We supply packing-line builders, and several of them want a carton palletizer they can bolt down beside a conveyor and build into their own lines. I'm after a four-axis robot arm on its own pedestal, with a clamp gripper, and we'd make 300 a year. It's the 1850 class: 1,850 mm from the turning axis to the centre of the tool flange, carrying 25 kg there with the gripper included. Cartons weigh up to 14 kg and are 290 to 310 mm across the gripped sides. They must stay level all the way. Builders will swap grippers, so the flange has to be ISO 9409-1-63-4-M6.

Pallets stand on roller conveyors. The lowest point of the gripper has to work anywhere from 500 to 1,400 mm above the floor, with carton centres 1,000 to 1,400 mm from the turning axis. The arm should cover 270° round itself at 150°/s or better, and turn a carton 180° either way at 250°/s or better. It gets one square metre of floor, and the whole thing should stay under 600 kg so a small hall crane can set it down.

It lives indoors in cardboard dust, on 400 V three-phase and air at 5 bar. The control cabinet stands apart and is somebody else's job. A power cut must not drop the carton or let the arm sink, and after a weekend switched off the robot must still know where it is. If an axis ever runs past its end at full speed, the builder's fitter should be able to put it right on site without a new arm or base.

# The design

### What the load asks of each axis

The worst case is the arm stretched out with 25 kg on the flange. I allow 14 kg for the wrist, 19 kg for the forearm with its drive, 31 kg for the upper arm and 17 kg for the levelling links. These are estimates until parts are weighed. The gripper comes to about 9 kg, which leaves 16 kg for a carton.

The working zone fixes the arm's proportions. The gripper's lowest point hangs 397 mm below the wrist pivot (142 to the flange, 255 more to the jaw), so the wrist must work from about 900 to 1,800 mm above the floor.

### An arm, and a pedestal under it

A column with a vertical slide would keep the carton level for free. It needs nearly a metre of guide exposed to cardboard dust, with the full reach cantilevered from it. A jointed arm has only rotary joints, which seal well.

The upper arm is 780 mm, the forearm 820 mm, the shoulder stands 200 mm ahead of the waist axis and the flange 150 mm beyond the wrist. With the upper arm 80° forward and the forearm level, reach is 200 + 768 + 820 + 150 = 1,938 mm.

The pedestal is 970 mm high and puts the shoulder at 1,435 mm. With the base on the floor the shoulder would be at 465 mm, and for the top layer at 1,400 mm radius the wrist would have to stand about 1,700 mm from it. The two arms span less than 1,600 mm.

### Keeping the carton level without a fifth motor

A tilt motor at the wrist is the obvious way. A drive like the flange's weighs 7 kg, and 7 × 9.81 × 0.82 m adds 56 N m to an elbow that has about 60 to spare.

Two parallelograms do it instead. A rear link ties the turret to a plate that turns about the elbow, and a rod ties that plate to the wrist. The rod has right- and left-hand M20 × 1.5 threads, so one turn tilts the flange by 0.65° for setting, with the forearm about 67° below level.

A parallelogram must not fold flat. The upper one would do so with the forearm 22.6° above level. The controller stops at 10°, and a pin on the elbow plate meets the forearm at 11°.

### Where the elbow motor sits

Many palletizers keep this motor at the shoulder and drive the forearm by a crank and another rod. Mine sits on the elbow axis. Motor and reducer weigh 10.7 kg and cost the shoulder 10.7 × 9.81 × 0.77 = 81 N m, which it can afford, and a whole linkage disappears. The elbow plate then has to turn round the motor, so it runs on a crossed roller bearing of 140 mm bore.

### Torque against drives

All four axes use servo motors with brakes and cycloidal reducers that have their own main bearings. I count 80 % efficiency.

Elbow: the wrist only translates, so the lever is 0.82 m. (25 + 14) × 9.81 × 0.82 = 314 N m, and the forearm brings it to about 350. The reducer is rated 412 N m, and the motor gives 4.2 × 126 × 0.8 = 423.

Shoulder: (25 + 14) × 9.81 × 1.59 = 608 N m, and the links bring it to about 1,030. The drive gives about 1,220.

Waist: there is no gravity load, only about 200 kg m² at full reach, or 250 with rotor and gears. The motor gives 8 × 102.4 × 0.8 = 656 N m, and three times that at peak, which reaches full speed in about 0.35 s. At 3,000 rpm the waist would turn at 176°/s, but for the sake of its stop the servo drive holds the motor to 2,650 rpm, which gives 155°/s. The flange, through 63:1, turns at 286°/s.

The waist reducer's bearings carry an estimated 1,260 N m of overturning at rest, against 2,450 allowed. The controller must therefore ramp the shoulder over at least 0.35 s at full reach and load.

### Iron below the shoulder, aluminium beyond it

An upper arm of the same shape in iron would weigh 7.2 / 2.7 = 2.7 times as much, and the shoulder drive would have to lift it. So upper arm, forearm and wrist housing are A356 aluminium in T6. Base and turret hardly load a drive, and are grey iron. Elbow plate and rear link are ductile iron, since their bosses and eyes are small and loaded.

At 300 a year, sand casting suits these hollow bodies. It asks for draft, 3 mm of stock on machined faces and openings for the cores. Seats that must agree, such as both reducer seats of the upper arm, are cut in one set-up.

The pedestal is welded from laser-cut S235. Its four walls are the same blank, bent twice so that the foot spreads from 500 to 720 mm. The seats for the robot are milled in a loose top plate, which is shimmed level and bolted on. That spares machining a weldment nearly a metre tall.

### Stops that bend

Energy at the waist is ½ × 250 × 2.71² = 920 J, rotor and gears included. A rigid stop would put that into gear teeth and castings. Waist, shoulder, elbow and elbow plate each stop instead on a turned pin of soft S235 with a tapered neck that bends and is then renewed. The waist's pin takes 1,020 J in 17° at no more than 28 kN. At 3,000 rpm the waist would bring ½ × 250 × 3.07² = 1,180 J and bend it through about 19°. A thicker neck would load base and turret harder, so the motor is held to 2,650 rpm instead. That limit is set in the waist's servo drive, where a fault in the robot's program cannot pass it. The shoulder's motor could reach 3,000 rpm too, or 222°/s, so its drive and the elbow's hold their motors in the same way to 1,820 and 2,580 rpm, which gives 135 and 123°/s. With the waist at zero a straight pin lifts out through a 46 mm notch in the turret's rim. One that has bent through 17° leans about 50 mm sideways, so it has to be sawn off at the neck first.

### Holding the carton

A 50 mm cylinder pulls one jaw toward a fixed one. At 5 bar the rod side gives 1,762 mm² × 0.5 = 881 N, about 840 after friction. Two ball guides carry the jaw's moment, and a floating joint keeps bending off the piston rod. The pads stand 331 mm apart when open and 281 when closed.

With a friction coefficient of 0.5 on two faces the grip holds 840 N. A 14 kg carton in a full swing asks for about 300. The valve stays where it is without current.

### Ten lines through a turning waist

The waist reducer is hollow, so its motor stands beside it and drives through a 33:92 gear pair. Ten lines rise through a fixed 45 mm tube. They have 1.2 m between clamps, which twists them about 130° per metre at the ends of travel. From the turret a 28 mm conduit runs through the upper arm and over the elbow to the wrist. The hose and lead to the gripper form a separate coil that unplugs, as it flexes most.

A lithium cell on a small board behind the connector plate keeps the encoders' turn counts; the board is drawn without it.

### Order of building

The pedestal is welded, painted, given its top plate, by which it is lifted, and anchored. The turret gets its waist gearing and is bolted to the base from below, then both go on the pedestal. Shoulder drive, upper arm, the pre-built forearm, rear link, waist motor, wrist and rod follow, and the gripper comes last. Each reducer is greased through, between plugs on opposite sides of its gearing.

### Check against the brief

- Reach 1,850 mm: met, 1,938.
- 25 kg at the flange: met at rest at full reach on the estimated masses, with elbow and shoulder both near 85 % of rating. Duty heating is to be tested.
- Cartons of 14 kg, 290 to 310 mm across: sizes met. Grip on dusty board is to be tested, as nothing supports the carton from below.
- Working zone: met. The tightest places are 899 mm inward at mid height, where 1,000 is asked, and 1,586 mm outward at the lowest level, where 1,400 is.
- Level carton: met by geometry, as rear link and rod are as long as their arms, 780 and 820 mm, set at the rod.
- 270° at 150°/s: met, 310° at 155°/s. Carton turn: met, 360° either way at 285°/s.
- One square metre: met, 900 mm square.
- 600 kg: to be weighed. The first estimate is 495, but adding up pedestal and castings gives up to 560.
- Cardboard dust: to be tested. The reducers and the arm's bearings are sealed, but the rod ends and the gripper's ball guides work in the open, so sealed rod ends and wipers for the guides have to be specified.
- ISO flange: met for screws, 40 mm recess, pin hole and 80 mm rim. The flange's own eight screws stand on a 78 mm circle, and with their heads near the face they would strike a gripper that centres on the rim. So the heads lie 6 mm deep, level with the rim's foot. Their holes notch the rim, but leave three fifths of it to centre on.
- 400 V, 5 bar: met. All four motors are 400 V types, and the grip is reckoned at 5 bar.
- Power cut: every motor has a brake, and the valve holds its state. At full reach the arm's weight asks 1,030 / 81 = 13 N m of the shoulder's brake and 350 / 126 = 2.8 N m of the elbow's, so they are ordered with half as much again, for at least 20 and 4.2 N m. Holding and air leakage are to be tested.
- Position after a weekend: not met until the cell is chosen and drawn. 60 hours at 0.4 mA take 24 mAh, and even a half-length AA lithium cell holds about 1,000.
- Overrun: to be tested. With the motor held to 2,650 rpm the waist brings 920 J, rotor and gears included, and its pin takes 1,020 J within 17°. That counts no push from the motor, which at its peak would add up to 1,970 × 0.297 = 585 J. So the servo drive must cut the current as soon as the waist leaves its range, about 2° before the pin, and the test must show that it does. The servo drives stand in the cabinet, so its builder has to be given this cut-off and the speed limits. The shoulder's pin takes 570 J and the elbow's 140 J, each within 7°; what those axes bring, with gravity and the motor's push, is still to be worked out. The shoulder pin's socket comes near the casting's yield, so it must be gauged whenever that pin is renewed. A stretched one would cost a new arm, so its stress must be settled before release, and the boss thickened or lined with steel if it can yield. The flange has no hard stop: an overrun there strains the gripper's coil, which is renewed by itself.

design.py (build123d, millimetres) builds the pieces and their assembly, and ends with product, the parts list, where each made piece names the folder of its shop programs. Its other words: bodies: what moves as one, the first standing still; joins: how the copies of a body hold; joints: a tree, each at 0 in the pose drawn; stops: copies that meet at the end of a range; loops: pins that close a linkage; couples: gears, screws, belts and cables; cables: drawn only; order: each copy with the way it comes from, and how far; show: about six seconds of the product at work; stands: false if it is held, hung or bolted down; mounted: what a wall, door or bench holds; yearly: how many are made in a year; spec: the ratings, loads, sizes and flows of such a product; drives: what moves each axis; tools: tool points with their payload; unit: two parts of one bought reducer or screw. Part 1 of 5:

FILE: design.py
"""Four-axis carton palletizer, 1850 type, 25 kg, with its pedestal and clamp gripper.

Base, turret and gripper have z up. The arm's pieces have x along the link and z along the joint axes, toward the robot's right.
"""

import math
from bisect import bisect
from functools import cache
from itertools import accumulate
from typing import NamedTuple

from build123d import *


def polar(r, angle, about=(0, 0)):
    return about[0] + r * math.cos(math.radians(angle)), about[1] + r * math.sin(math.radians(angle))


def circle_of(pcd, count, start=0, about=(0, 0)):
    return [polar(pcd / 2, start + 360 * k / count, about) for k in range(count)]


def corners(x, y, about=(0, 0)):
    return [(about[0] + i * x, about[1] + j * y) for i, j in ((1, 1), (-1, 1), (-1, -1), (1, -1))]


# ---------------------------------------------------------------- axes
WAIST, LEAN, DROP = -90, 35, 55
WAIST_RANGE, LEAN_RANGE, ELBOW_RANGE = (-155, 155), (-30, 80), (40, 170)  # the last is the angle between the arms
FORE_RISE = 10  # the forearm works from so far above level to 120 below
SHOULDER_AT = (200, 257)  # ahead of the waist axis, above the turret's underside
UPPER_L, FORE_L = 780, 820
FLANGE_OUT, FLANGE_LEVEL = 150, -142  # from the wrist pivot
REAR_SIDE, FRONT_SIDE = (-270, 35), (245, 102)  # short sides of the lower and the upper parallelogram
O = [(0, 0)]

# ---------------------------------------------------------------- shop sizes
DRAFT, STOCK, LEAD, SEAL_GAP, CORNER = 1.5, 3, 0.8, 0.3, 8
BREAK = 0.3  # cut edges that a hand meets are broken by so much before the coat: milled, ground or tumbled
PLAY, NIP, PIN_NIP, RUBBER_NIP = 0.03, 0.01, 0.05, 0.6  # round a pilot; interference of a pressed bearing ring, of a pressed pin, and of a sleeve or grommet
PITCH = {3: 0.5, 4: 0.7, 5: 0.8, 6: 1, 8: 1.25, 10: 1.5, 12: 1.75, 14: 2, 16: 2}
CLEAR = {3: 3.4, 4: 4.5, 5: 5.5, 6: 6.6, 8: 9, 10: 11, 12: 13.5, 16: 17.5}
HEAD = {3: 5.5, 4: 7, 5: 8.5, 6: 10, 8: 13, 10: 16, 12: 18, 16: 24}
KEY = {3: 2.5, 4: 3, 5: 4, 6: 5, 8: 6, 10: 8, 12: 10, 16: 14}
WASHER = {5: (5.3, 10, 1), 8: (8.4, 16, 1.6), 10: (10.5, 20, 2), 16: (17, 30, 3), 20: (21, 37, 3)}  # ISO 7089
TOOTHED_WASHER, SPRING_WASHER = (6.4, 11, 0.7), (6.1, 9.9, 1.6)  # DIN 6798 and DIN 7980 for M6, pressed flat
SINK = 2.24  # ISO 10642 head across, in diameters
CORD, CORD_GROOVE, CORD_ROOM = 3, 4, 2.3  # O-rings
PLUG_M, PLUG_PITCH, PLUG_L = 10, 1, 8  # DIN 906 grease plugs
ZERO_D, ZERO_DEPTH = 6, 7  # a pair of reamed holes across each axis takes the zeroing gauge
DIAMONDS = {12: (3, 0.03), 8: (1.5, 0.02), 6: (1, 0.02), 5: (1, 0.02)}  # diamond pins by size: width of the lands, oversize of the shank
EYE_M, EYE_DEPTH, EYE_SEAT = 12, 22, 32  # threads and seats for DIN 580 eye bolts, which are taken out after lifting


# ---------------------------------------------------------------- hard stops
class StopPin(NamedTuple):
    """A pin of mild steel: z = 0 on top of its shank. Its sleeve takes a nudge; in an overrun its neck bends, and the pin is renewed."""
    shank_d: float
    shank: float
    neck_d: float  # at the root; it tapers to the tip, so that the strain is spread
    neck: float
    tip_d: float
    tip: float
    sleeve_d: float


WAIST_PIN = StopPin(40, 60, 32, 75, 24, 30, 34)  # takes 1020 J in 17 degrees of the waist, with 28 kN at most
SHOULDER_PIN = StopPin(38, 90, 28, 45, 20, 30, 30)  # 570 J in 7 degrees, 32 kN
ELBOW_PIN = StopPin(28, 50, 18, 30, 12, 28, 22)  # 140 J in 7 degrees, 12 kN
PLATE_PIN = ELBOW_PIN._replace(shank=26)
STOP_PLAY, STOP_FLARE, STOP_GROOVE, STOP_SCREW = 0.1, (1.5, 4), (8, 1), (6, 12)  # in a socket; out and up at the neck's root; width and depth for the set screw; its thread and length


# ---------------------------------------------------------------- bought drives
class Reducer(NamedTuple):
    """A two-stage cycloidal unit with its own main bearings: z = 0 on the output face, the motor above."""
    name: str
    ratio: float
    nose_d: float
    nose: float
    case_d: float
    length: float
    flange_d: float
    flange: tuple  # under the screw heads, and on the seat
    case_m: int
    case_at: list
    out_m: int
    out_at: list
    hole_d: float
    seals: tuple  # bores of the O-rings on the case and on the output
    dowel: tuple  # size of the diamond pins that clock the case and the output
    grams: tuple  # case, output, input


class Motor(NamedTuple):
    """An AC servo with brake and encoder: z = 0 on the mounting face, the shaft below."""
    name: str
    square: float
    across: float
    pilot_d: float
    pilot: float
    m: int
    at: list
    ends: tuple  # of flange, stator, brake and encoder
    encoder_d: float
    shaft_d: float
    shaft: float
    key: float
    tip_m: int
    seal: float
    grams: tuple  # stator, rotor, brake, encoder


WAIST_GEAR = Reducer("hollow cycloidal reducer 100C, 36.75:1, 980 N m", 36.75, 199, 14, 210, 76, 250, (34, 58), 10, circle_of(233, 12), 12, circle_of(142, 9, 20), 73, (198, 97), (8, 30), (7500, 11000, 1000))
SHOULDER_GEAR = Reducer("cycloidal reducer 125N, 81:1, 1225 N m", 81, 160, 14, 186, 80, 221, (33, 57), 10, circle_of(204, 16, 11.25), 10, circle_of(136, 12), 52, (171, 97), (8, 30), (5400, 8500, 500))
ELBOW_GEAR = Reducer("cycloidal reducer 42N, 126:1, 412 N m", 126, 118, 12, 136, 63, 159, (24, 42), 6, circle_of(148, 16, 11.25), 8, circle_of(96, 9), 30, (121, 65), (5, 20), (2400, 3900, 160))
WRIST_GEAR = Reducer("cycloidal reducer 25N, 63:1, 245 N m", 63, 94, 11, 113, 58, 133, (20, 36), 5, circle_of(123, 16, 11.25), 6, circle_of(78, 8, 22.5), 32, (97, 50), (5, 20), (1500, 2300, 160))
WAIST_MOTOR = Motor("AC servo motor 130, 400 V 2.5 kW, 8 N m, 3000 rpm, 24 V brake, 17-bit encoder", 130, 165, 110, 5, 8, circle_of(145, 4, 45), (14, 220, 295, 328), 96, 24, 65, 8, 8, 97, (7800, 3000, 1900, 400))
SHOULDER_MOTOR = Motor("AC servo motor 180, 400 V 3 kW, 19 N m at 1500 rpm, 3000 rpm at most, 24 V brake for at least 20 N m, 17-bit encoder", 176, 226, 114.3, 4, 12, circle_of(200, 4, 45), (18, 180, 250, 284), 120, 35, 65, 10, 8, 97, (11000, 5000, 3000, 500))
ELBOW_MOTOR = Motor("AC servo motor 90, 400 V 1.3 kW, 4.2 N m, 3000 rpm, 24 V brake for at least 4.2 N m, 17-bit encoder", 90, 116, 80, 3, 6, circle_of(100, 4, 45), (10, 88, 116, 142), 62, 16, 35, 5, 5, 65, (2500, 900, 700, 150))
WRIST_MOTOR = Motor("AC servo motor 80, 400 V 0.75 kW, 2.4 N m, 3000 rpm, 24 V brake, 17-bit encoder", 80, 104, 70, 3, 6, circle_of(90, 4, 45), (10, 76, 102, 126), 62, 19, 35, 6, 5, 50, (1700, 700, 550, 150))
POWER_THREAD, SIGNAL_THREAD, SMALL_THREAD = 28, 22, 12  # keyed round sockets on the motors
SOCKET_Y, SOCKET_H, SOCKET_GRIP, SMALL_Y, SMALL_X = 22, 18, 10, 9, 33
SMALL_RISE, SMALL_TAIL = 20, 32  # an angled M12 plug's outlet: above the socket's rim, and along the motor
FLAT_PLUG, FLAT_PLUG_Y, FLAT_NOSE, FLAT_SCREW = (24, 16, 12), 14, (10, 10, 4), (-8, 9)  # the low plugs under the elbow's cap; their screw's place and seat
INPUT_SET_BACK, INPUT_TIP = 6, 16  # an input gear starts so far from the motor's face, and ends so far from the output's

# ---------------------------------------------------------------- pedestal
PED_W, PED_H, SKIRT_W, SKIRT_H, KNEE_H = 500, 970, 720, 120, 340
WALL_T, WALL_BEND, FLOOR_T, FLANGE_T, TOP_T = 8, 12, 20, 20, 25
TOP_SEAT, TOP_PAD, TOP_PAD_AT = 23, 160, 180  # four seats for the base's feet
TOP_M, TOP_BOLTS, TOP_SUNK, TOP_SHIM = 12, corners(200, 118) + corners(118, 200), (20, 13), (13, 37, 2)  # the milled top plate is bolted to the weldment, and levelled by shims at each bolt
TOP_EYES = [(0, 205), (0, -205)]
WALL_TOP = PED_H - TOP_SEAT - TOP_SHIM[2]  # the weldment is too tall for the mill, so a seam runs under the top plate
FLARE = math.atan2((SKIRT_W - PED_W) / 2, KNEE_H - SKIRT_H)
FLOOR_OPENING, FLANGE_OPENING, TOP_OPENING = 560, 330, 300
FLOOR_W, FLOOR_CORNER, ANCHOR_M, ANCHOR_D, ANCHOR_H, ANCHOR_NUT = 900, 10, 20, 22, 48, (30, 18)
ANCHORS = corners(405, 170) + corners(170, 405)
RIB_FOOT, RIB_TOP, RIB_H = 70, 30, 420

# ---------------------------------------------------------------- base
FOOT_W, FOOT_H, FOOT_RELIEF, FOOT_PAD, FOOT_SEAT = 440, 35, 8, 110, 33
BASE_BOLTS, BASE_EYES = corners(185, 185), corners(140, 198)
BASE_DOWELS, BASE_DOWEL, BASE_DOWEL_IN = [(190, -140), (-190, 140)], (12, 28), 16  # a round pin and a diamond pin, whose lands lie square to the line between them
BELL = [(218, FOOT_RELIEF), (201, 125), (178, 177), (147, 179), (146, 202), (134, 202), (132, 147), (110, 147), (108, 157)]
BELL_ROOM = [(206, FOOT_RELIEF), (190, 122), (170, 165), (158, 165), (154, 124)]
DECK_UNDER, DECK_SEAT, DECK_TOP = 126, 150, 154
BOX_FACE, BOX_W, BOX_TOP, BOX_MID, BOX_OPENING = -265, 232, 128, 68, (180, 80)
BASE_RIB = (200, 44, 150)  # place, radius, height
BASE_STOP, BASE_STOP_SEAT, KEEPER_AT, KEEPER = (-172, 0), 100, (-202, 0), (8.4, 24, 2)  # the waist's stop pin stands in a well, under the edge of an ISO 7093 washer
STOP_WELL, STOP_PILLAR = [(*BASE_STOP, 26), (*KEEPER_AT, 17)], [(*BASE_STOP, 40), (*KEEPER_AT, 22)]
BAY_R, BAY_HALF, BAY_WALL = 144, 24, 16  # a bay in the bell's back leaves the pin room to bend
STOP_BAY = [*((*polar(r, 180 + side * BAY_HALF), 12) for r, side in ((BAY_R + 12.2, -1), (225, -1), (225, 1), (BAY_R + 12.2, 1))), (0, 0, -BAY_R)]
DRAIN_R, DRAIN_ANGLE, DRAIN_Z, DRAIN_SUMP, DRAIN_D = 39, 160, 137, (16, 5), 9  # grease leaves by a sump under the reducer's bore and a way through the deck, out into the bay
DRAIN_M, DRAIN_PITCH, DRAIN_PLUG = 12, 1.5, 10  # DIN 906
LOOP_R, LOOP_START, LOOP_ARC, LOOP_LOW = 130, 225, 270, 26  # the harness's slack loop in the base: radius, the angle of its clamp, its sweep and its lowest level
HARNESS_D, CLAMP_RISE, TUBE_BUSH = 31, 38, (39, 52, 3, 12)  # a bush: bore, flange across and thick, length
TUBE_D, TUBE_BORE, TUBE_COLLAR, TUBE_TOP = 55, 45, (60, 4), 314
PANEL, PANEL_T, PANEL_SCREWS = (216, 112), 5, corners(100, 49) + [(0, 49), (0, -49)]
INLETS, INLET_SIZES, INLET_CUT_H, INLET_ROWS = [(-42, 18), (58, 18)], [(82, 103), (48, 70)], 35, 32  # bulkhead housings 16B and 6B: cut-out, screw pitch
AIR_AT, AIR_M, EARTH_AT, BASE_EARTH = (72, -22), 14, (-72, -22), (-52, -20)
BOARD, BOARD_T, BOARD_AT, BOARD_HOLES, BOARD_POST, BOARD_CELL, BOARD_PLUG = (104, 32), 1.6, (0, -21), corners(48, 12), 10, 12, 28

# ---------------------------------------------------------------- turret
TURRET_Z = PED_H + DECK_SEAT + WAIST_GEAR.flange[1]
DISC = [(0, -STOCK), (187, -STOCK), (187, 42), (114, 50), (110, 76), (60, 102), (0, 104)]
HOUSING = [(*SHOULDER_AT, 152), (70, 66, 30), (152, 66, 30)]
HOUSING_LEFT, HOUSING_RIGHT, HOUSING_WALL, MOTOR_BOSS_D = -86, 80, 14, 232
DISC_ROOM, DISC_ROOM_ARC = [(132, -20), (175, -20), (173, 26), (134, 26)], 300
SHOULDER_FACE, SHOULDER_MOTOR_FACE = -94, 18  # the reducer's output, the motor's seat
LINK_FOOT = (SHOULDER_AT[0] + REAR_SIDE[0], SHOULDER_AT[1] + REAR_SIDE[1])
HORN = [(*LINK_FOOT, 30), (76, 272, 42)]  # its top is also the shoulder's rear stop
WAIST_MOTOR_AT, WAIST_MOTOR_FACE = (-75, -100), 120
PAD_TOP = [(-126, 0, 20), (-122, -147, 20), (-28, -147, 20), (-20, 0, 20)]
PAD_FOOT = [(-92, 0, 46), (-88, -108, 44), (-62, -108, 44), (-40, 0, 46)]
GEAR_ROOM_D, GEAR_ROOM_TOP, PINION_ROOM_D, PINION_ROOM_FLOOR = 192, 63, 84, 34
GEAR_BEARING, GEAR_BEARING_Z, TUBE_SEAL, TUBE_SEAL_Z = (70, 100, 16), 64, (55, 72, 8), 83
FILL_AT, FILL_FACE = (WAIST_MOTOR_AT[0], 78), 168
MODULE, GEAR_TEETH, PINION_TEETH, BACKLASH = 2, 92, 33, 0.1
GEAR_Z, GEAR_W, GEAR_BORE, GEAR_PILOT, GEAR_SCREWS = 40, 20, 58, 66, circle_of(90, 6)
PINION_Z, PINION_W, PINION_HUB, PINION_SEAT = 38, 24, 42, 16
PINION_L = WAIST_MOTOR_FACE - WAIST_MOTOR.pilot - 1 - PINION_Z  # up to the shaft's collar
SHOULDER_PORT, PORT_ANGLE, SHOULDER_WELL = 6, 112.5, (68, 22, 0)  # grease inlet behind the reducer: its place across and round the housing; its well's radius, size and floor
TURRET_CLAMP, TURRET_CLIP = (13, 165), (62, 215)  # on the housing's back: to the left, and height
DOG_RADII, DOG_HALF, DOG_T, DOG_ZERO, DOG_R = (151, 187), 17, 25, 9, 168
DOG_SCREWS, DOG_DOWELS = [polar(DOG_R, a) for a in (-12, 12)], [polar(DOG_R, a) for a in (-5, 5)]
DOG_DOWEL, DOG_DOWEL_IN = (12, 45), 19  # the dowels slide into blind holes in dog and turret, so the iron has no press to bear
STOP_NOTCH = WAIST_PIN.shank_d + 6  # in the disc's rim: with the waist at 0 the stop pin lifts out through it
TURRET_EYES = [(SHOULDER_AT[0], 28), (-124, -20)]  # on the crown and on the motor's pad, in line with the centre of gravity
SHOULDER_STOP = (190, 35)  # radius and angle on the upper arm
SHOULDER_LUG, SHOULDER_LUG_END = (40, -1, (125, 38), (198, 10)), -44  # the forward stop; it stands back from the arm, so that the pin has a length to bend

# ---------------------------------------------------------------- upper arm: rows of x, y0, y1, z0, z1, fullness
UPPER_PARTING, UPPER_WALL, UPPER_FACE = -140, 9, -90
UPPER_ROWS = [(-132, -132, 132, -188, -96, 6), (20, -132, 132, -188, -96, 6), (130, -120, 116, -204, -98, 5), (250, -100, 88, -226, -118, 4.5), (420, -82, 76, -222, -122, 4.5),
              (580, -80, 78, -198, -112, 4.5), (690, -94, 96, -172, -99, 5), (775, -103, 103, -158, -96, 6), (883, -103, 103, -152, -96, 6)]
UPPER_ROOM = (85, 715)
HUB_BOSS_D, HUB_RECESS_D, HUB_FLOOR, HUB_SEAT = 236, 216, -116, -114
HEAD_BOSS_D, HEAD_RECESS_D, HEAD_FLOOR, HEAD_SEAT, HEAD_WINDOW = 184, 164, -111, -109, (640, 0, 48)
ELBOW_STOP = (130, 140)  # radius and angle about the elbow
UPPER_STOPS = [polar(*SHOULDER_STOP), polar(*ELBOW_STOP, (UPPER_L, 0))]
ARM_PINS, STOP_ROOTS = (SHOULDER_PIN, ELBOW_PIN), [(138, 92), (UPPER_L - 78, 62)]  # where their bosses run into the arm
STOP_BOSSES, STOP_FLOOR = (74, 56), 10  # solid round each socket and under it
UPPER_PLUGS, UPPER_CLIPS, UPPER_ZERO = [(0, -18), (UPPER_L, -8)], [(36, 12), (UPPER_L - 10, 20)], 130

# ---------------------------------------------------------------- forearm
FORE_WALL, FORE_ROOM, BARREL_ROOM = 7, (88, 755), [(70, -24), (97, -24), (97, 19), (70, 19)]
FORE_ROWS = [(20, -96, 96, -74, 16, 6), (110, -86, 86, -60, 17, 5.5), (200, -74, 74, -44, 26, 5), (400, -57, 57, -35, 31, 5), (660, -44, 44, -31, 29, 5), (FORE_L, -39, 39, -28, 28, 5)]
BARREL_D, BARREL_LEFT, BARREL_RIGHT = 212, -87, 28
TIP_D, TIP_HALF = 86, 31
FORE_HOLES = [(208, 44, True), (442, 36, False), (684, 26, True)]  # as cored: place, size, through both walls
BRANCH_AT, BRANCH_BORE, BRANCH_SEATS, GROMMET = (FORE_HOLES[0][0], 0), 50, (-49, 25), (58, 3, 9)  # the first is bored for a grommet in each wall: its flange across and thick, its length in the bore
ELBOW_FACE, ELBOW_MOTOR_FACE, ELBOW_POCKET_D = -94, -12, 120
ELBOW_LUGS = [(face, side, (90, 24), (138, 10)) for face, side in ((-74, 1), (144, -1))]
ELBOW_LUG_ENDS = (-58, 4)  # their left ends meet the upper arm's stop, their right ends the elbow plate's
ELBOW_PORT, ELBOW_WELL, PORT_RIB = -22, (46, 20, -21), 22  # grease inlet behind the reducer: its level; its well's radius, size and floor; its rib
PLATE_BEARING, PLATE_BEARING_Z, TRUNNION_COLLAR = (140, 175, 16), 38, 150
PLATE_SEAT_TOP = PLATE_BEARING_Z + PLATE_BEARING[2]
TRUNNION_END = PLATE_SEAT_TOP - 0.2  # short of the inner ring's face, so that the clamp ring bears on the ring
CLAMP_BORE, CLAMP_T, CLAMP_SCREWS = 118, 10, circle_of(130, 8, 22.5)
CAP_D, CAP_H, CAP_WALL, CAP_SCREWS, CAP_FOOT = 138, 76, 3, circle_of(128, 4, 45), 4
CAP_SPOUT, SPOUT_ROOT = (50, 34, 23, 80), 58  # height, outside, inside as moulded, reach
CAP_BLEND = CAP_WALL / 2  # round the spout's root, and inside along the screws' notches
GLAND_M, GLAND_PITCH, GLAND_THREAD, GLAND_RISE, GLAND_TAIL, GLAND_GRIP = 25, 1.5, 11, 21, 38, 18  # an elbow gland: its outlet above the spout and aside, and the length of conduit in it
CLIP_SEATS = [(140, 86), (290, 69), (520, 53)]  # the fork, and two clips
CONDUIT_D, BRANCH_D, CLIP_RISE, CLIP_SEAT_D, FORK_HALF, FORK_BRANCH = 28, 21, 22, 24, 32, 48
WRIST_BEARING, WRIST_CUP, WRIST_RIB, WRIST_RIB_BORE = (30, 55, 17), 13, 14, 48  # two 32006, back to back on a rib in the bore
WRIST_NIP, WRIST_SHIM = 0.04, (20, 28, 1)  # the cups stay tight in aluminium up to 90 C
WRIST_SEAL = (40, 55, 5)

# ---------------------------------------------------------------- levelling gear
PLATE = [(*REAR_SIDE, 31), (0, 0, 103), (217, 2, -70), (*FRONT_SIDE, 29), (20, 60, 46)]  # hollowed, so that it never covers the branch conduit's hole
PLATE_STOP = polar(130, 160)  # meets the forearm 11 degrees above level and 121 below, and stops it short of the upper parallelogram's dead point at 22
PLATE_IN, PLATE_PARTING, PLATE_OUT, PLATE_HUB_D, PLATE_HUB_FACE = 32, 51, 58, 202, 59.8
PLATE_POCKETS, PLATE_WEB = [[(-215, 35, 15), (-165, 4, 8), (-165, 58, 8)], [(120, 28, 8), (180, 96, 8), (95, 92, 8)]], (43, 53)
COVER_Z = PLATE_HUB_FACE + 0.2  # clear of the hub, so that its nose bears on the ring
COVER_D, COVER_T, COVER_HOLE, COVER_RELIEF, COVER_SCREWS = 200, 7, 152, 166, circle_of(187, 6)
PIN_D, PIN_L, PIN_HEAD, PIN_M, PIN_BOSS = 20, 51, (26, 4), 8, 28
RING, RING_BORE, PIN_WASHER = (25, 8), PIN_D + 0.1, (34, 6)  # distance ring (faced to suit the link) and end washer: across, thick
LINK = [(0, 0, 25), (262, -8, -120), (UPPER_L, 0, 25), (246, 96, 70)]  # bowed to clear the shoulder housing until the stop pin has bent
LINK_MID, LINK_HALF, LINK_WEB, LINK_RIM, LINK_EYE_D, LINK_EYE_HALF = 17, 12, 10, 9, 60, 14
LINK_BEARING, LINK_CLIP = (20, 37, 9), (39, 1.6, 1.5)  # 61904
HORN_FACE, PLATE_REAR_FACE, ROD_BOSS_FACE = 0, 34, 70
ROD_END, ROD_BALL = (54, 16, 13, 77, 34), 29  # ISO 12240-4 rod end, size 20: eye, ball width, eye width, length, shank
ROD_D, ROD_M, ROD_PITCH, ROD_THREAD, ROD_GRIP, ROD_NUT = 22, 20, 1.5, 48, 27, (30, 10)
ROD_TOMMY = (6, 75)  # cross hole to turn it by: size, place
ROD_L = FORE_L - 2 * (ROD_END[3] - ROD_GRIP)
ROD_MID = ROD_BOSS_FACE + RING[1] + ROD_END[1] / 2

# ---------------------------------------------------------------- wrist
RIGHT_CHEEK = [(0, 0, 43), (84, -84, 14), (160, -84, 14), (*FRONT_SIDE, 29), (102, 50, -30)]
LEFT_CHEEK = [(0, 0, 43), (84, -88, 14), (168, -88, 14), (168, -68, 12), (128, 0, -52)]
CHEEK_IN, CHEEK_OUT, CHEEK_BOSS_IN, CHEEK_SEAT = 48, 68, 34, 66
WRIST_CLIP, WRIST_CLIP_SEAT, WRIST_CLIP_SLOPE = (58, -26), -CHEEK_SEAT, 35  # on the left cheek
DRUM_D, DRUM_UNDER, DRUM_TOP = 152, -116, -48
WRIST_FACE, ADAPTER_W, ADAPTER_T, ADAPTER_HOLE, ADAPTER_PAD = -124, 92, 24, 42, (92, 76)
ADAPTER_PILOT, ADAPTER_NOSE, ADAPTER_SEAL = 58, -6, 65
HOSE_BRACKET, HOSE_BRACKET_T, HOSE_BRACKET_L, HOSE_BRACKET_AT = (40, 80), 5, 22, (14, 13)  # an angle on the adapter's left side carries the gripper's air union and socket; its corner's place
HOSE_BRACKET_SCREWS, UNION_OUT, SOCKET_OUT, SOCKET_NOSE, TOOL_PLUG_L = (16, 31), 66, 42, 14, 28
SHAFT_SEAT, SHAFT_FLANGE, SHAFT_SCREWS, SHAFT_END, SHAFT_M, SLEEVE_END = 40, (68, 6), circle_of(54, 4, 45), -57, 10, -68
TOOL_D, TOOL_T, TOOL_RECESS, TOOL_SCREWS, TOOL_DOWEL = 122, 22, (40, 6), circle_of(63, 4, 45), [(31.5, 0)]  # ISO 9409-1-63-4-M6
TOOL_RIM, TOOL_SUNK = (80, 6), 12  # the standard's rim, across and high; the seats of the flange's own screws, whose heads stay clear of a gripper's collar
TOOL_PIN, TOOL_PIN_IN = (6, 20), 12  # a diamond pin in the standard's H7 hole clocks the gripper, and the spigot alone centres it

# ---------------------------------------------------------------- gripper
MOUNT_W, MOUNT_T, MOUNT_HOLE, POSTS, POST_D, POST_L = 120, 20, 25, corners(46, 46), 20, 40
DECK_X, DECK_HALF, DECK_T, DECK_HOLE = (-130, 135), 160, 10, 90
DECK_Z = -MOUNT_T - POST_L - DECK_T
DECK_WINDOWS = [(-80, 82, 76, 36), (-80, -82, 76, 36), (93, 0, 56, 128), (72, -128, 100, 36), (100, 128, 44, 36)]
CYLINDER_X, CYLINDER_W, CYLINDER_H, CYLINDER_SCREWS = (-130, -36), 72, 64, corners(20, 26, (-94, 0))
PISTON_D, PISTON_T, PISTON_ROD, PISTON_M, STROKE, END_WALL = 50, 12, 16, 10, 50, 20
CYLINDER_Z, PORTS_X = DECK_Z - CYLINDER_H / 2, (-114, -50)
FLOAT_D, FLOAT_L, FLOAT_FLANGE, FLOAT_SCREWS, FLOAT_PLAY = 30, 17, (32, 56, 8), [(0, 21), (0, -21)], 1  # a floating joint couples rod and jaw
FLOAT_STUD, FLOAT_NUT, FLOAT_HEAD = 12, (17, 7), (20, 10)
SWITCH, SWITCH_SCREW, SWITCH_NECK, SWITCHES = (29, 6.2, 4.3), (9, 0), (4.8, 1.2), [(-104, 10), (-64, -10)]  # in the cylinder's T-slots: jaw open, and jaw on the carton
RAIL_X, RAIL_Y, RAIL_W, RAIL_SCREWS = (-130, -10), 115, 15, [(-100, 0), (-40, 0)]  # size 15 profile rail
RUNNER, RUNNER_X, RUNNER_GAP, RUNNER_PITCH = (61, 34, 28), -98, 4.3, 26
ROD_FACE, SLIDE_FACE = -188, -202  # with the jaw open: the end of the piston rod, and the inside of the jaw
CARRIER, CARRIER_T, CARRIER_W, CARRIER_HOLES = (130, 70), 14, 35, (30, 55)
CARRIER_Z = DECK_Z - RUNNER[2] - CARRIER_T
JAW_SCREWS = [(s * RAIL_Y, CARRIER_Z + z) for s in (-1, 1) for z in CARRIER_HOLES]
JAW_HALF, JAW_Z, JAW_T, JAW_TAB, JAW_BAR, JAW_POST = 175, (-250, -145), 12, (RAIL_Y + CARRIER_W / 2, CARRIER_Z + CARRIER[1]), 22, 56
FIXED_HALF, FIXED_BOTTOM, FIXED_T, FIXED_PAD, PAD_T = 165, -255, 10, (320, 116), 3
BRACKET_L, BRACKET_H, BRACKET_T, BRACKET_MITRE, BRACKET_Y = 100, 60, 16, 40, 90  # two solid gussets back the fixed jaw down to its pad
BRACKET_ALONG, BRACKET_DOWN = (36, 72), (14, 46)  # their screws: from the jaw, and under the plate
VALVE_AT, VALVE, VALVE_COIL, VALVE_SCREWS = (45, 128), (70, 26, 30), 32, [(-12, 8), (12, -8)]
HOSE_CLIP, HOSE_CLIP_SIZE = (34, MOUNT_T / 2), (12, 12)  # on the mount's left side: ahead and down; bore and rise
COIL_AT, COIL_R, COIL_TOP, COIL_PITCH, COIL_TURNS = (84, 120), 20, 110, 11.5, 7.75  # hose and lead between wrist and gripper


# ================================================================ features
# Machining is listed by the side that the tool comes from. Levels are heights along the side's plane normal.
class Facing(NamedTuple):
    d: float
    level: float
    at: list = O
    open_d: float = 0  # nothing stands inside this
    high: float = 6


class Flat(NamedTuple):
    size: tuple
    level: float
    at: list = O
    high: float = 8


class Bore(NamedTuple):
    d: float
    mouth: float
    floor: float
    at: list = O
    open_d: float = 0
    fit: bool = False  # H7, with a lead-in


class Spigot(NamedTuple):
    d: float
    top: float
    shoulder: float
    outer_d: float
    fit: bool = False
    at: list = O


class Groove(NamedTuple):
    d: float
    level: float  # the flank away from the tool
    width: float
    seat_d: float
    at: list = O


class SealGroove(NamedTuple):
    """In a face, for an O-ring of that bore."""
    bore: float
    mouth: float
    floor: float
    at: list = O

    @property
    def walls(self):
        return self.bore + CORD - CORD_GROOVE, self.bore + CORD + CORD_GROOVE


class Drill(NamedTuple):
    d: float
    mouth: float
    floor: float
    at: list
    sink: float = 0


class Tap(NamedTuple):
    m: int
    mouth: float
    depth: float
    at: list
    through: bool = False
    fine: float = 0  # a fine pitch
    drilled: float = 0  # the hole's depth, where it runs on past the thread

    @property
    def pitch(self):
        return self.fine or PITCH[self.m]

    @property
    def core(self):
        return round(self.m - self.pitch + 0.01, 1)

    @property
    def deep(self):
        return self.drilled or self.depth + 3 * self.pitch


class Ream(NamedTuple):
    """A blind H7 hole."""
    d: float
    mouth: float
    depth: float
    at: list
    run_on: float = 1.5  # of the drill, past the reamer

    @property
    def core(self):
        return round(self.d) - 0.2

    @property
    def deep(self):
        return self.depth + self.run_on


class Approach(NamedTuple):
    name: str
    plane: Plane
    way: int  # the tool comes from this side of the plane
    cuts: list


def port(mouth, length, at):
    """A grease way, tapped for its plug."""
    return Tap(PLUG_M, mouth, PLUG_L + 2, [at], fine=PLUG_PITCH, drilled=length)


def eye_seat(level, at):
    return [Facing(EYE_SEAT, level, at, high=STOCK), Tap(EYE_M, level, EYE_DEPTH, at)]


def zero_hole(mouth, at):
    return Ream(ZERO_D, mouth, ZERO_DEPTH, [at], 0)


def dowel_at(screws, about=(0, 0)):
    """On a bolt circle, midway between two screws."""
    x, y = screws[len(screws) // 4]
    return polar(math.hypot(x, y), math.degrees(math.atan2(y, x)) - 180 / len(screws), about)


def turned(profile, at=O, plane=Plane.XY, mode=Mode.ADD, rounds=()):
    """Revolves a profile of (radius, level) about the plane's normal at each place. rounds: (corner, radius)."""
    with BuildPart(mode=Mode.PRIVATE) as feature:
        with BuildSketch(Plane.XZ) as sketch:
            with BuildLine():
                Polyline(*[p for k, p in enumerate(profile) if p != profile[k - 1]], close=True)
            make_face()
            for k, radius in rounds:
                fillet(sketch.vertices().sort_by_distance((*profile[k], 0))[0], radius)
        revolve(axis=Axis.Z)
    add([plane * Pos(x, y) * feature.part.solid() for x, y in at], mode=mode)


def disc(d, z0, z1, at=O, plane=Plane.XY, mode=Mode.ADD, bore=0):
    turned([(bore / 2, z0), (d / 2, z0), (d / 2, z1), (bore / 2, z1)], at, plane, mode)


def hole(d, z0, z1, at=O, plane=Plane.XY):
    disc(d, z0, z1, at, plane, Mode.SUBTRACT)


def block(size, z0, z1, at=O, radius=0, plane=Plane.XY, mode=Mode.ADD):
    with BuildSketch(plane.offset(z0), mode=Mode.PRIVATE) as sketch:
        with Locations(*at):
            RectangleRounded(*size, radius) if radius else Rectangle(*size)
    extrude(sketch.sketch, amount=z1 - z0, dir=plane.z_dir, mode=mode)


def boss(d, z0, z1, at=O, plane=Plane.XY, edge=0, mode=Mode.ADD):
    """A cast boss, d across at z0, that narrows by the draft toward z1."""
    r = d / 2 - abs(z1 - z0) * math.tan(math.radians(DRAFT))
    turned([(0, z0), (d / 2, z0), (r, z1), (0, z1)], at, plane, mode, [(2, edge)] if edge else ())


def outline(circles, inset=0):
    """The face inside a belt laid anticlockwise round circles (x, y, r); a negative r is a hollow."""
    circles, runs = [(x, y, r - inset) for x, y, r in circles], []
    for a, b in zip(circles, circles[1:] + circles[:1]):
        normal = math.degrees(math.atan2(b[1] - a[1], b[0] - a[0]) - math.acos((a[2] - b[2]) / math.dist(a[:2], b[:2])))
        runs.append((Vector(polar(a[2], normal, a)), Vector(polar(b[2], normal, b))))
    return Face(Wire([e for (p, q), (r, _) in zip(runs, runs[1:] + runs[:1]) for e in (Edge.make_line(p, q), Edge.make_tangent_arc(q, q - p, r))]))


def lug(face, side, root, tip, about=(0, 0)):
    """A stop's lug. Its face lies along the radius at that angle, with the body to one side; root and tip: how far out, and the round there."""
    return outline([(*polar(size, face + 90 * side, polar(r, face, about)), size) for r, size in (root, tip)])


def drawn(face, z0, z1, plane=Plane.XY, edge=0, mode=Mode.ADD, draft=DRAFT):
    """Extrudes a face from z0 to z1 with draft, and rounds the far edge."""
    with BuildPart(mode=Mode.PRIVATE) as feature:
        extrude(Pos(0, 0, z0) * (face if z1 > z0 else -face), amount=abs(z1 - z0), taper=draft)
        if edge:
            fillet(feature.edges().group_by(Axis.Z)[-1 if z1 > z0 else 0], edge)
    add(plane * feature.part.solid(), mode=mode)


def blend(piece, radius):
    """Fillets where the last feature has met the casting."""
    fillet(piece.edges(Select.NEW), radius)


def machine(*sides):
    """Takes each side's faces, bores, grooves and holes out of the piece."""
    for side in sides:
        w = side.way
        for c in side.cuts:
            lead = LEAD if getattr(c, "fit", False) else 0
            if isinstance(c, Flat):
                block(c.size, c.level, c.level + w * c.high, c.at, 25, side.plane, Mode.SUBTRACT)
                continue
            if isinstance(c, Facing):
                profile = [(0, c.level), (c.d / 2, c.level), (c.d / 2, c.level + w * c.high), (0, c.level + w * c.high)]
            elif isinstance(c, Bore):
                profile = [(0, c.floor), (c.d / 2, c.floor), (c.d / 2, c.mouth - w * lead), (c.d / 2 + lead, c.mouth), (0, c.mouth)]
            elif isinstance(c, Spigot):
                profile = [(c.d / 2 - lead, c.top), (c.d / 2, c.top - w * lead), (c.d / 2, c.shoulder), (c.outer_d / 2, c.shoulder), (c.outer_d / 2, c.top)]
            elif isinstance(c, Groove):
                seat = c.seat_d / 2 + math.copysign(1, c.seat_d - c.d)
                profile = [(c.d / 2, c.level), (seat, c.level), (seat, c.level + w * c.width), (c.d / 2, c.level + w * c.width)]
            elif isinstance(c, SealGroove):
                inner, outer = (d / 2 for d in c.walls)
                profile = [(inner, c.floor), (outer, c.floor), (outer, c.mouth), (inner, c.mouth)]
            elif isinstance(c, Drill):
                rim = max(c.sink, c.d) / 2
                profile = [(0, c.floor), (c.d / 2, c.floor), (c.d / 2, c.mouth - w * (rim - c.d / 2)), (rim, c.mouth), (0, c.mouth)]
            else:
                r, end, core, under = c[0] / 2, c.mouth - w * c.depth, c.core / 2, c.mouth - w * c.deep
                point = [(0, under - w * core * math.tan(math.radians(20))), (core, under), (core, end)]
                profile = ([(0, end)] if getattr(c, "through", False) else point) + [(r, end), (r, c.mouth), (0, c.mouth)]
            turned(profile, c.at, side.plane, Mode.SUBTRACT)


def section(x, y0, y1, z0, z1, n, mid, draft):
    """An arm's outline across x, widest at the parting mid and drafted both ways. n: 2 is an ellipse, 6 nearly square."""
    y, half, edges = (y0 + y1) / 2, (y1 - y0) / 2, []
    turns = [k * math.pi / 400 for k in range(401)]
    for high in (z1 - mid, z0 - mid):
        lean = math.tan(math.radians(draft)) * abs(high)
        rise = [math.sin(t) ** (2 / n) if 0 < k < 400 else 0 for k, t in enumerate(turns)]
        fine = [Vector(x, y + (half - lean * r) * math.copysign(abs(math.cos(t)) ** (2 / n), math.cos(t)), mid + high * r) for t, r in zip(turns, rise)]
        run = [0, *accumulate((b - a).length for a, b in zip(fine, fine[1:]))]
        spots = [(bisect(run, s := run[-1] * k / 16) - 1, s) for k in range(1, 16)]
        points = [fine[0], *(fine[i] + (fine[i + 1] - fine[i]) * ((s - run[i]) / (run[i + 1] - run[i])) for i, s in spots), fine[-1]]
        ways = [Vector(0, -lean, way * high).normalized() * (run[-1] / 16) for way in (1, -1)]
        edges.append(Edge.make_spline(points, ways, parameters=list(range(17)), scale=False))
    return Wire(edges)


def round_end(row, depth, mid):
    """Rows that close an end as a barrel about z."""
    x, y0, y1, z0, z1, n = row
    steps = [(f, 1 - (1 - f) ** 4 * 1.3) for f in (0.12, 0.2, 0.3, 0.4, 0.5, 0.6, 0.7, 0.8, 0.87, 0.93, 0.97, 0.99, 1)]
    return [(x + depth * (1 - math.sqrt(1 - f * f)), y0 * f, y1 * f, mid + (z0 - mid) * g, mid + (z1 - mid) * g, n) for f, g in steps]


def even(rows, count):
    """Rows at even steps, on curves through the given ones that never overshoot."""
    steps = [math.hypot(b[0] - a[0], max(abs(v - u) for u, v in zip(a[1:5], b[1:5]))) for a, b in zip(rows, rows[1:])]
    rates = [[(v - u) / h for u, v in zip(a, b)] for a, b, h in zip(rows, rows[1:], steps)]
    slopes = [rates[0], *([2 * p * q / (p + q) if p * q > 0 else 0 for p, q in zip(a, b)] for a, b in zip(rates, rates[1:])), rates[-1]]
    out = []
    for i in range(count):
        s, k = i * sum(steps) / (count - 1), 0
        while k < len(steps) - 1 and s > steps[k]:
            s, k = s - steps[k], k + 1
        t, h = s / steps[k], steps[k]
        out.append([(1 + 2 * t) * (1 - t) ** 2 * a + t * (1 - t) ** 2 * h * p + t * t * (3 - 2 * t) * b + t * t * (t - 1) * h * q for a, b, p, q in zip(rows[k], rows[k + 1], slopes[k], slopes[k + 1])])
    return out


def lofted(rows, mid, count, draft=DRAFT):
    add(Solid.make_loft([section(*r, mid, draft) for r in even(rows, count)]))


def room_rows(rows, wall, span):
    """The rows of the room inside an arm, between two places along it."""
    return [(r[0], r[1] + wall, r[2] - wall, r[3] + wall, r[4] - wall, r[5]) for r in even(rows, 120) if span[0] <= r[0] <= span[1]]


def toothed(teeth):
    """The face of a 20 degree involute spur gear, with a gap on +x."""
    pitch_r, angle = MODULE * teeth / 2, math.radians(20)
    base_r, root_r, tip_r = pitch_r * math.cos(angle), pitch_r - 1.25 * MODULE, pitch_r + MODULE
    involute = lambda r: math.tan(a := math.acos(min(base_r / r, 1))) - a
    half = lambda r: math.degrees((math.pi * MODULE / 2 - BACKLASH) / (2 * pitch_r) + involute(pitch_r) - involute(r))
    radii, step = [root_r + (tip_r - root_r) * k / 4 for k in range(5)], 360 / teeth
    up, down = ([Vector(polar(r, step / 2 + s * half(r))) for r in radii] for s in (-1, 1))
    tooth = [Edge.make_spline(up), Edge.make_line(up[-1], down[-1]), Edge.make_spline(down[::-1]), Edge.make_line(down[0], up[0].rotate(Axis.Z, step))]
    return Face(Wire([e.rotate(Axis.Z, k * step) for k in range(teeth) for e in tooth]))


# ================================================================ hard stops
def stop_profile(pin, oversize=-STOP_PLAY):
    """From the shank's end to the tip."""
    r, neck, tip, end = (pin.shank_d + oversize) / 2, pin.neck_d / 2, pin.tip_d / 2, pin.neck + pin.tip
    return [(r - LEAD, -pin.shank), (r, LEAD - pin.shank), (r, 0), (neck + STOP_FLARE[0], 0), (neck, STOP_FLARE[1]), (tip, pin.neck), (tip, end - LEAD), (tip - LEAD, end)]


def stop_pin(pin, oversize=-STOP_PLAY):
    turned([(0, -pin.shank), *stop_profile(pin, oversize), (0, pin.neck + pin.tip)])


def stop_groove(pin):
    """Its floor's diameter and its level: two thirds down the shank, where the socket bears least."""
    return pin.shank_d - 2 * STOP_GROOVE[1], -round(2 * pin.shank / 3)


def socket_core(pin, at, mouth):
    """Leaves stock in a pin's socket, and has its print above the mouth."""
    r, floor = pin.shank_d / 2 - STOCK, mouth + STOCK - pin.shank
    turned([(0, floor), (r - 1, floor), (r, mouth), (r - 1, mouth + 25), (0, mouth + 25)], [at], rounds=[(1, 3)])


def make_waist_stop_pin():
    with BuildPart() as part:
        stop_pin(WAIST_PIN)
    return part.part


def make_arm_stop_pin(pin):
    floor, level = stop_groove(pin)
    with BuildPart() as part:
        stop_pin(pin)
        disc(pin.shank_d, level - STOP_GROOVE[0] / 2, level + STOP_GROOVE[0] / 2, mode=Mode.SUBTRACT, bore=floor)
    return part.part


def make_plate_stop_pin():  # pressed into a through hole, and driven out from the other side
    with BuildPart() as part:
        stop_pin(PLATE_PIN, PIN_NIP)
    return part.part


@cache
def make_stop_sleeve(pin):
    with BuildPart() as sleeve:
        disc(pin.sleeve_d, pin.neck, pin.neck + pin.tip, bore=pin.tip_d - RUBBER_NIP)
    return sleeve.part


# ================================================================ pedestal
def wall_zones():
    """Skirt, flare and column of a wall: the start and end (y, z) of each on the outer face, and its left and right edge at both."""
    outer, inner = (WALL_BEND + WALL_T) * math.tan(FLARE / 2), WALL_BEND * math.tan(FLARE / 2)
    foot = (-SKIRT_W / 2 + outer * math.sin(FLARE), SKIRT_H + outer * math.cos(FLARE))
    head = (-PED_W / 2 - inner * math.sin(FLARE), KNEE_H - inner * math.cos(FLARE))
    ends = [((-SKIRT_W / 2, FLOOR_T), (-SKIRT_W / 2, SKIRT_H - outer), WALL_T), (foot, head, WALL_T / math.cos(FLARE)), ((-PED_W / 2, KNEE_H + inner), (-PED_W / 2, WALL_TOP), WALL_T)]
    return [(a, b, (a[0] + lap, -a[0]), (b[0] + lap, -b[0])) for a, b, lap in ends]


@cache
def make_pedestal_wall():
    """Each wall laps the next at its right edge, so that all four are one blank."""
    zones = wall_zones()
    with BuildPart() as wall:
        for k, (a, b, low, high) in enumerate(zones):
            plane = Plane((0, *a), x_dir=(1, 0, 0), z_dir=(0, a[1] - b[1], b[0] - a[0]))
            with BuildSketch(plane):
                Polygon((low[0], 0), (low[1], 0), (high[1], math.dist(a, b)), (high[0], math.dist(a, b)), align=None)
            extrude(amount=-WALL_T)
            if k:
                radius = -WALL_BEND - WALL_T if k == 1 else WALL_BEND
                with BuildSketch(Plane(plane.origin, x_dir=(1, 0, 0), z_dir=-plane.y_dir)):
                    Polygon((low[0], -WALL_T), (low[1], -WALL_T), (low[1], 0), (low[0], 0), align=None)
                revolve(axis=Axis(plane.origin + plane.z_dir * radius, (1 if k == 1 else -1, 0, 0)), revolution_arc=math.degrees(FLARE))
    return wall.part


def make_floor_plate():
    with BuildPart() as plate:
        block((FLOOR_W, FLOOR_W), 0, FLOOR_T, radius=FLOOR_CORNER)
        chamfer(plate.edges().group_by(Axis.Z)[-1], BREAK)
        block((FLOOR_OPENING, FLOOR_OPENING), 0, FLOOR_T, radius=40, mode=Mode.SUBTRACT)
        hole(ANCHOR_D, 0, FLOOR_T, ANCHORS)
    return plate.part


@cache
def make_pedestal_rib():
    skirt, column, shift = SKIRT_W / 2 - WALL_T, PED_W / 2 - WALL_T, WALL_T * math.tan(FLARE / 2)
    with BuildPart() as rib:
        with BuildSketch() as sketch:
            Polygon((skirt - RIB_FOOT, FLOOR_T), (skirt, FLOOR_T), (skirt, SKIRT_H - shift), (column, KNEE_H - shift), (column, RIB_H), (column - RIB_TOP, RIB_H), align=None)
            chamfer(sketch.vertices().group_by(Axis.X)[-1], 12)
        extrude(amount=WALL_T)
    return rib.part


FLANGE_CUTS = Approach("top", Plane.XY, 1, [Tap(TOP_M, FLANGE_T, FLANGE_T, TOP_BOLTS, True)])


def make_top_flange(machined=True):  # the walls are closed round it for welding
    width = PED_W - 2 * WALL_T
    with BuildPart() as flange:
        block((width, width), 0, FLANGE_T, radius=3)
        block((FLANGE_OPENING, FLANGE_OPENING), 0, FLANGE_T, radius=60, mode=Mode.SUBTRACT)
        hole(22, 0, FLANGE_T, BASE_BOLTS)
        if machined:
            machine(FLANGE_CUTS)
    return flange.part


TOP_PLATE_CUTS = [
    Approach("seats", Plane.XY, 1, [
        *(Flat((TOP_PAD, TOP_PAD), TOP_SEAT, [at], TOP_T - TOP_SEAT) for at in corners(TOP_PAD_AT, TOP_PAD_AT)), Ream(BASE_DOWEL[0], TOP_SEAT, BASE_DOWEL_IN, BASE_DOWELS),
        Drill(CLEAR[TOP_M], TOP_SEAT, 0, TOP_BOLTS), Bore(TOP_SUNK[0], TOP_SEAT, TOP_SEAT - TOP_SUNK[1], TOP_BOLTS, CLEAR[TOP_M])]),
    Approach("top", Plane.XY, 1, [Tap(16, TOP_SEAT, TOP_SEAT, BASE_BOLTS, True), Tap(EYE_M, TOP_T, TOP_T, TOP_EYES, True)])]


def make_top_plate(machined=True):
    with BuildPart() as plate:
        block((PED_W, PED_W), 0, TOP_T, radius=3)
        hole(TOP_OPENING, 0, TOP_T)
        if machined:
            machine(*TOP_PLATE_CUTS)
    return plate.part


# ================================================================ base
DRAIN_AT, DRAIN_WAY, STOP_SOCKET_FLOOR = polar(DRAIN_R, DRAIN_ANGLE), Plane.YZ.rotated((0, 0, DRAIN_ANGLE)), BASE_STOP_SEAT - WAIST_PIN.shank - 0.2

BASE_CUTS = [
    Approach("underside", Plane.XY, -1, [
        Flat((FOOT_PAD + 30, FOOT_PAD + 30), 0, corners((FOOT_W - FOOT_PAD) / 2, (FOOT_W - FOOT_PAD) / 2), STOCK),
        Drill(CLEAR[16], 0, FOOT_H + 1, BASE_BOLTS), Bore(BASE_DOWEL[0] + PLAY, 0, FOOT_H + 1, BASE_DOWELS, fit=True),
        Facing(170, DECK_UNDER, open_d=44, high=STOCK), Tap(6, DECK_UNDER, 11, [BASE_EARTH]),
        Facing(32, DECK_UNDER, [polar(LOOP_R, LOOP_START)], high=STOCK), Tap(5, DECK_UNDER, 10, [polar(LOOP_R, LOOP_START)])]),
    Approach("top", Plane.XY, 1, [
        Facing(222, DECK_TOP, open_d=44, high=STOCK), Bore(WAIST_GEAR.nose_d + PLAY, DECK_TOP, DECK_SEAT, open_d=44, fit=True), Bore(TUBE_D, DECK_SEAT, DECK_UNDER, open_d=44, fit=True),
        Drill(CLEAR[12], DECK_SEAT, DECK_UNDER, WAIST_GEAR.out_at), Bore(WAIST_GEAR.dowel[0] + PLAY, DECK_SEAT, DECK_UNDER, [dowel_at(WAIST_GEAR.out_at)], fit=True), Bore(DRAIN_SUMP[0], DECK_SEAT, DECK_SEAT - DRAIN_SUMP[1], [DRAIN_AT]),
        Bore(DRAIN_D, DECK_SEAT, DRAIN_Z - 4, [DRAIN_AT]), Facing(36, FOOT_SEAT, BASE_BOLTS, CLEAR[16], STOCK), *eye_seat(FOOT_SEAT, BASE_EYES),
        Facing(KEEPER[1] + 2, BASE_STOP_SEAT, [KEEPER_AT], high=STOCK), Drill(WAIST_PIN.shank_d, BASE_STOP_SEAT + STOCK, STOP_SOCKET_FLOOR, [BASE_STOP]), Tap(8, BASE_STOP_SEAT, 16, [KEEPER_AT])]),
    Approach("back", Plane.YZ, -1, [
        Flat((BOX_W + 30, BOX_TOP + 30), BOX_FACE, [(0, BOX_MID)], 7), Tap(5, BOX_FACE, 11, [(x, BOX_MID + y) for x, y in PANEL_SCREWS])]),
    Approach("front", Plane.YZ, 1, [zero_hole(BELL[3][0], (0, TURRET_Z - PED_H - DOG_T + DOG_ZERO))]),
    Approach("bay", DRAIN_WAY, 1, [Tap(DRAIN_M, BAY_R, DRAIN_PLUG + 3, [(0, DRAIN_Z)], fine=DRAIN_PITCH, drilled=BAY_R - DRAIN_R - 2)])]


@cache
def base_outside():
    with BuildPart() as base:
        drawn(outline([(x, y, 24) for x, y in corners(FOOT_W / 2 - 24, FOOT_W / 2 - 24)]), FOOT_RELIEF, FOOT_H, edge=4)
        for pad in corners((FOOT_W - FOOT_PAD) / 2, (FOOT_W - FOOT_PAD) / 2):
            drawn(outline([(x, y, 24) for x, y in corners(FOOT_PAD / 2 - 24, FOOT_PAD / 2 - 24, pad)]), FOOT_RELIEF, -STOCK)
        turned([(0, FOOT_RELIEF), *BELL, (0, BELL[-1][1])], rounds=[(2, 90), (3, 10), (4, 4), (5, 3), (6, 3), (7, 6), (8, 4)])
        blend(base, 8)
        drawn(outline([(x, y, 12) for x, y in corners(54, BOX_W / 2 - 12, (BOX_FACE + 60, 0))]), FOOT_RELIEF, BOX_TOP, edge=5)
        blend(base, 8)
        boss(2 * BASE_RIB[1], FOOT_RELIEF, BASE_RIB[2], [(BASE_RIB[0], 0)], edge=32)
        blend(base, 8)
        drawn(outline(STOP_BAY), BOX_TOP, BELL[4][1] + 1, mode=Mode.SUBTRACT, draft=-DRAFT)
        drawn(outline(STOP_WELL), BOX_TOP, BASE_STOP_SEAT + STOCK, edge=2, mode=Mode.SUBTRACT)
    return base.part


@cache
def base_core():
    with BuildPart() as core:
        turned([(0, -40), (BELL_ROOM[0][0] - 2, -40), *BELL_ROOM, (0, BELL_ROOM[-1][1])], rounds=[(3, 80), (4, 4), (5, 4), (6, 6)])
        block(BOX_OPENING, BOX_FACE - 50, -165, [(0, BOX_MID)], 10, Plane.YZ)
        drawn(outline(STOP_BAY, -BAY_WALL), BELL[2][1], BOX_TOP - BAY_WALL, edge=4, mode=Mode.SUBTRACT)  # the bay's floor and walls
        drawn(outline(STOP_PILLAR), BOX_TOP, FOOT_RELIEF, mode=Mode.SUBTRACT)  # solid round the stop's socket, from the roof to the floor of the box
        boss(44, DECK_UNDER - 10, DECK_TOP + 35)
        socket_core(WAIST_PIN, BASE_STOP, BASE_STOP_SEAT + STOCK)
    return core.part


def make_base():
    with BuildPart() as base:
        add(base_outside())
        add(base_core(), mode=Mode.SUBTRACT)
        machine(*BASE_CUTS)
    return base.part


TUBE_OUTSIDE = [(TUBE_D / 2 - 0.5, DECK_UNDER + 1), (TUBE_D / 2 + 0.04, DECK_UNDER + 3), (TUBE_D / 2 + 0.04, DECK_SEAT), (TUBE_COLLAR[0] / 2, DECK_SEAT), (TUBE_COLLAR[0] / 2, DECK_SEAT + TUBE_COLLAR[1]),
                (TUBE_D / 2, DECK_SEAT + TUBE_COLLAR[1]), (TUBE_D / 2, TUBE_TOP - 3), (TUBE_D / 2 - 1, TUBE_TOP)]
TUBE_INSIDE = [(TUBE_BORE / 2 + 2, DECK_UNDER + 1), (TUBE_BORE / 2, DECK_UNDER + 3), (TUBE_BORE / 2, TUBE_TOP - 2), (TUBE_BORE / 2 + 2, TUBE_TOP)]


def make_cable_tube():
    with BuildPart() as tube:
        turned(TUBE_OUTSIDE + TUBE_INSIDE[::-1])
    return tube.part


INLET_SCREWS = [p for at, (_, pitch) in zip(INLETS, INLET_SIZES) for p in corners(pitch / 2, INLET_ROWS / 2, at)]
BOARD_SCREWS = [(BOARD_AT[0] + x, BOARD_AT[1] + y) for x, y in BOARD_HOLES]
PANEL_CUTS = Approach("outside", Plane.XY, 1, [Tap(4, PANEL_T, PANEL_T, INLET_SCREWS, True), Tap(5, PANEL_T, PANEL_T, [EARTH_AT], True), Drill(4.2, PANEL_T, 0, BOARD_SCREWS)])


def make_connector_plate(machined=True):
    with BuildPart() as plate:
        block(PANEL, 0, PANEL_T, radius=6)
        for at, (cut, _) in zip(INLETS, INLET_SIZES):
            block((cut, INLET_CUT_H), 0, PANEL_T, [at], 2, mode=Mode.SUBTRACT)
        hole(CLEAR[5], 0, PANEL_T, PANEL_SCREWS)
        hole(AIR_M + 0.4, 0, PANEL_T, [AIR_AT])
        if machined:
            machine(PANEL_CUTS)
    return plate.part


def make_battery_board():
    with BuildPart() as board:
        block(BOARD, 0, BOARD_T)
        hole(3.2, 0, BOARD_T, BOARD_HOLES)
        hole(2.6, 0, BOARD_T, [(BOARD_CELL - 2.75, -6), (BOARD_CELL - 49.25, 6)])  # pegs of the cell holder
    return board.part


# ================================================================ turret
def case_depth(gear):
    """Of the threads for a reducer's case: three diameters in the aluminium links, two in iron."""
    return 3 * gear.case_m + 1 if gear in (ELBOW_GEAR, WRIST_GEAR) else 2 * gear.case_m + 2


def reducer_seat(gear, face, at=O):
    """Pilot, screw holes and dowel hole for a reducer's case, whose output face lies at that level."""
    seat = face + gear.flange[1]
    return [Bore(gear.case_d + PLAY, seat, face + gear.length + SEAL_GAP, at, gear.case_d - 30, True), Tap(gear.case_m, seat, case_depth(gear), [(at[0][0] + x, at[0][1] + y) for x, y in gear.case_at]),
            Ream(gear.dowel[0], seat, gear.dowel[1] / 2 + 1, [dowel_at(gear.case_at, at[0])])]


def output_seat(gear, face, mouth, under, at=(0, 0)):
    """Pilot, screw holes and dowel hole for a reducer's output."""
    return [Bore(gear.nose_d + PLAY, mouth, face, [at], fit=True), Drill(CLEAR[gear.out_m], face, under, [(at[0] + x, at[1] + y) for x, y in gear.out_at]),
            Bore(gear.dowel[0] + PLAY, face, under, [dowel_at(gear.out_at, at)], fit=True)]


def motor_seat(motor, face, open_d, at=(0, 0), depth=0):
    """Pilot, O-ring groove and screw holes for a motor, whose pilot's flat end squeezes the ring; the holes are blind, since grease lies behind them."""
    end = face - motor.pilot
    return [Bore(motor.pilot_d + PLAY, face, end - SEAL_GAP, [at], open_d, True), SealGroove(motor.seal, end - SEAL_GAP, end - CORD_ROOM, [at]),
            Tap(motor.m, face, depth or 2 * motor.m, [(at[0] + x, at[1] + y) for x, y in motor.at])]


def pin_bore(at, mouth, floor):
    return Bore(PIN_D, mouth, floor, [at], fit=True)


SHOULDER_SEAT = SHOULDER_FACE + SHOULDER_GEAR.flange[1]
SHOULDER_FLOOR = SHOULDER_FACE + SHOULDER_GEAR.length + SEAL_GAP
BACK_FACING = math.atan2(HOUSING[1][1] - HOUSING[0][1], HOUSING[1][0] - HOUSING[0][0]) - math.acos((HOUSING[0][2] - HOUSING[1][2]) / math.dist(HOUSING[0][:2], HOUSING[1][:2]))
BACK_WAY = Vector(math.cos(BACK_FACING), 0, math.sin(BACK_FACING))
BACK_EDGE = Vector(SHOULDER_AT[0], 0, SHOULDER_AT[1]) + BACK_WAY * HOUSING[0][2]
HOUSING_BACK = Plane(BACK_EDGE, x_dir=BACK_WAY.cross(Vector(0, -1, 0)), z_dir=BACK_WAY + Vector(0, math.tan(math.radians(DRAFT)), 0))  # the left half of the housing's flat back, x up
BACK_SEATS = [(z - BACK_EDGE.Z, y) for y, z in (TURRET_CLAMP, TURRET_CLIP)]
HOUSING_TOP, PORT_WAY = SHOULDER_AT[1] + HOUSING[0][2], Plane(Pos(SHOULDER_AT[0], 0, SHOULDER_AT[1]) * Rot(0, 90 - PORT_ANGLE, 0))
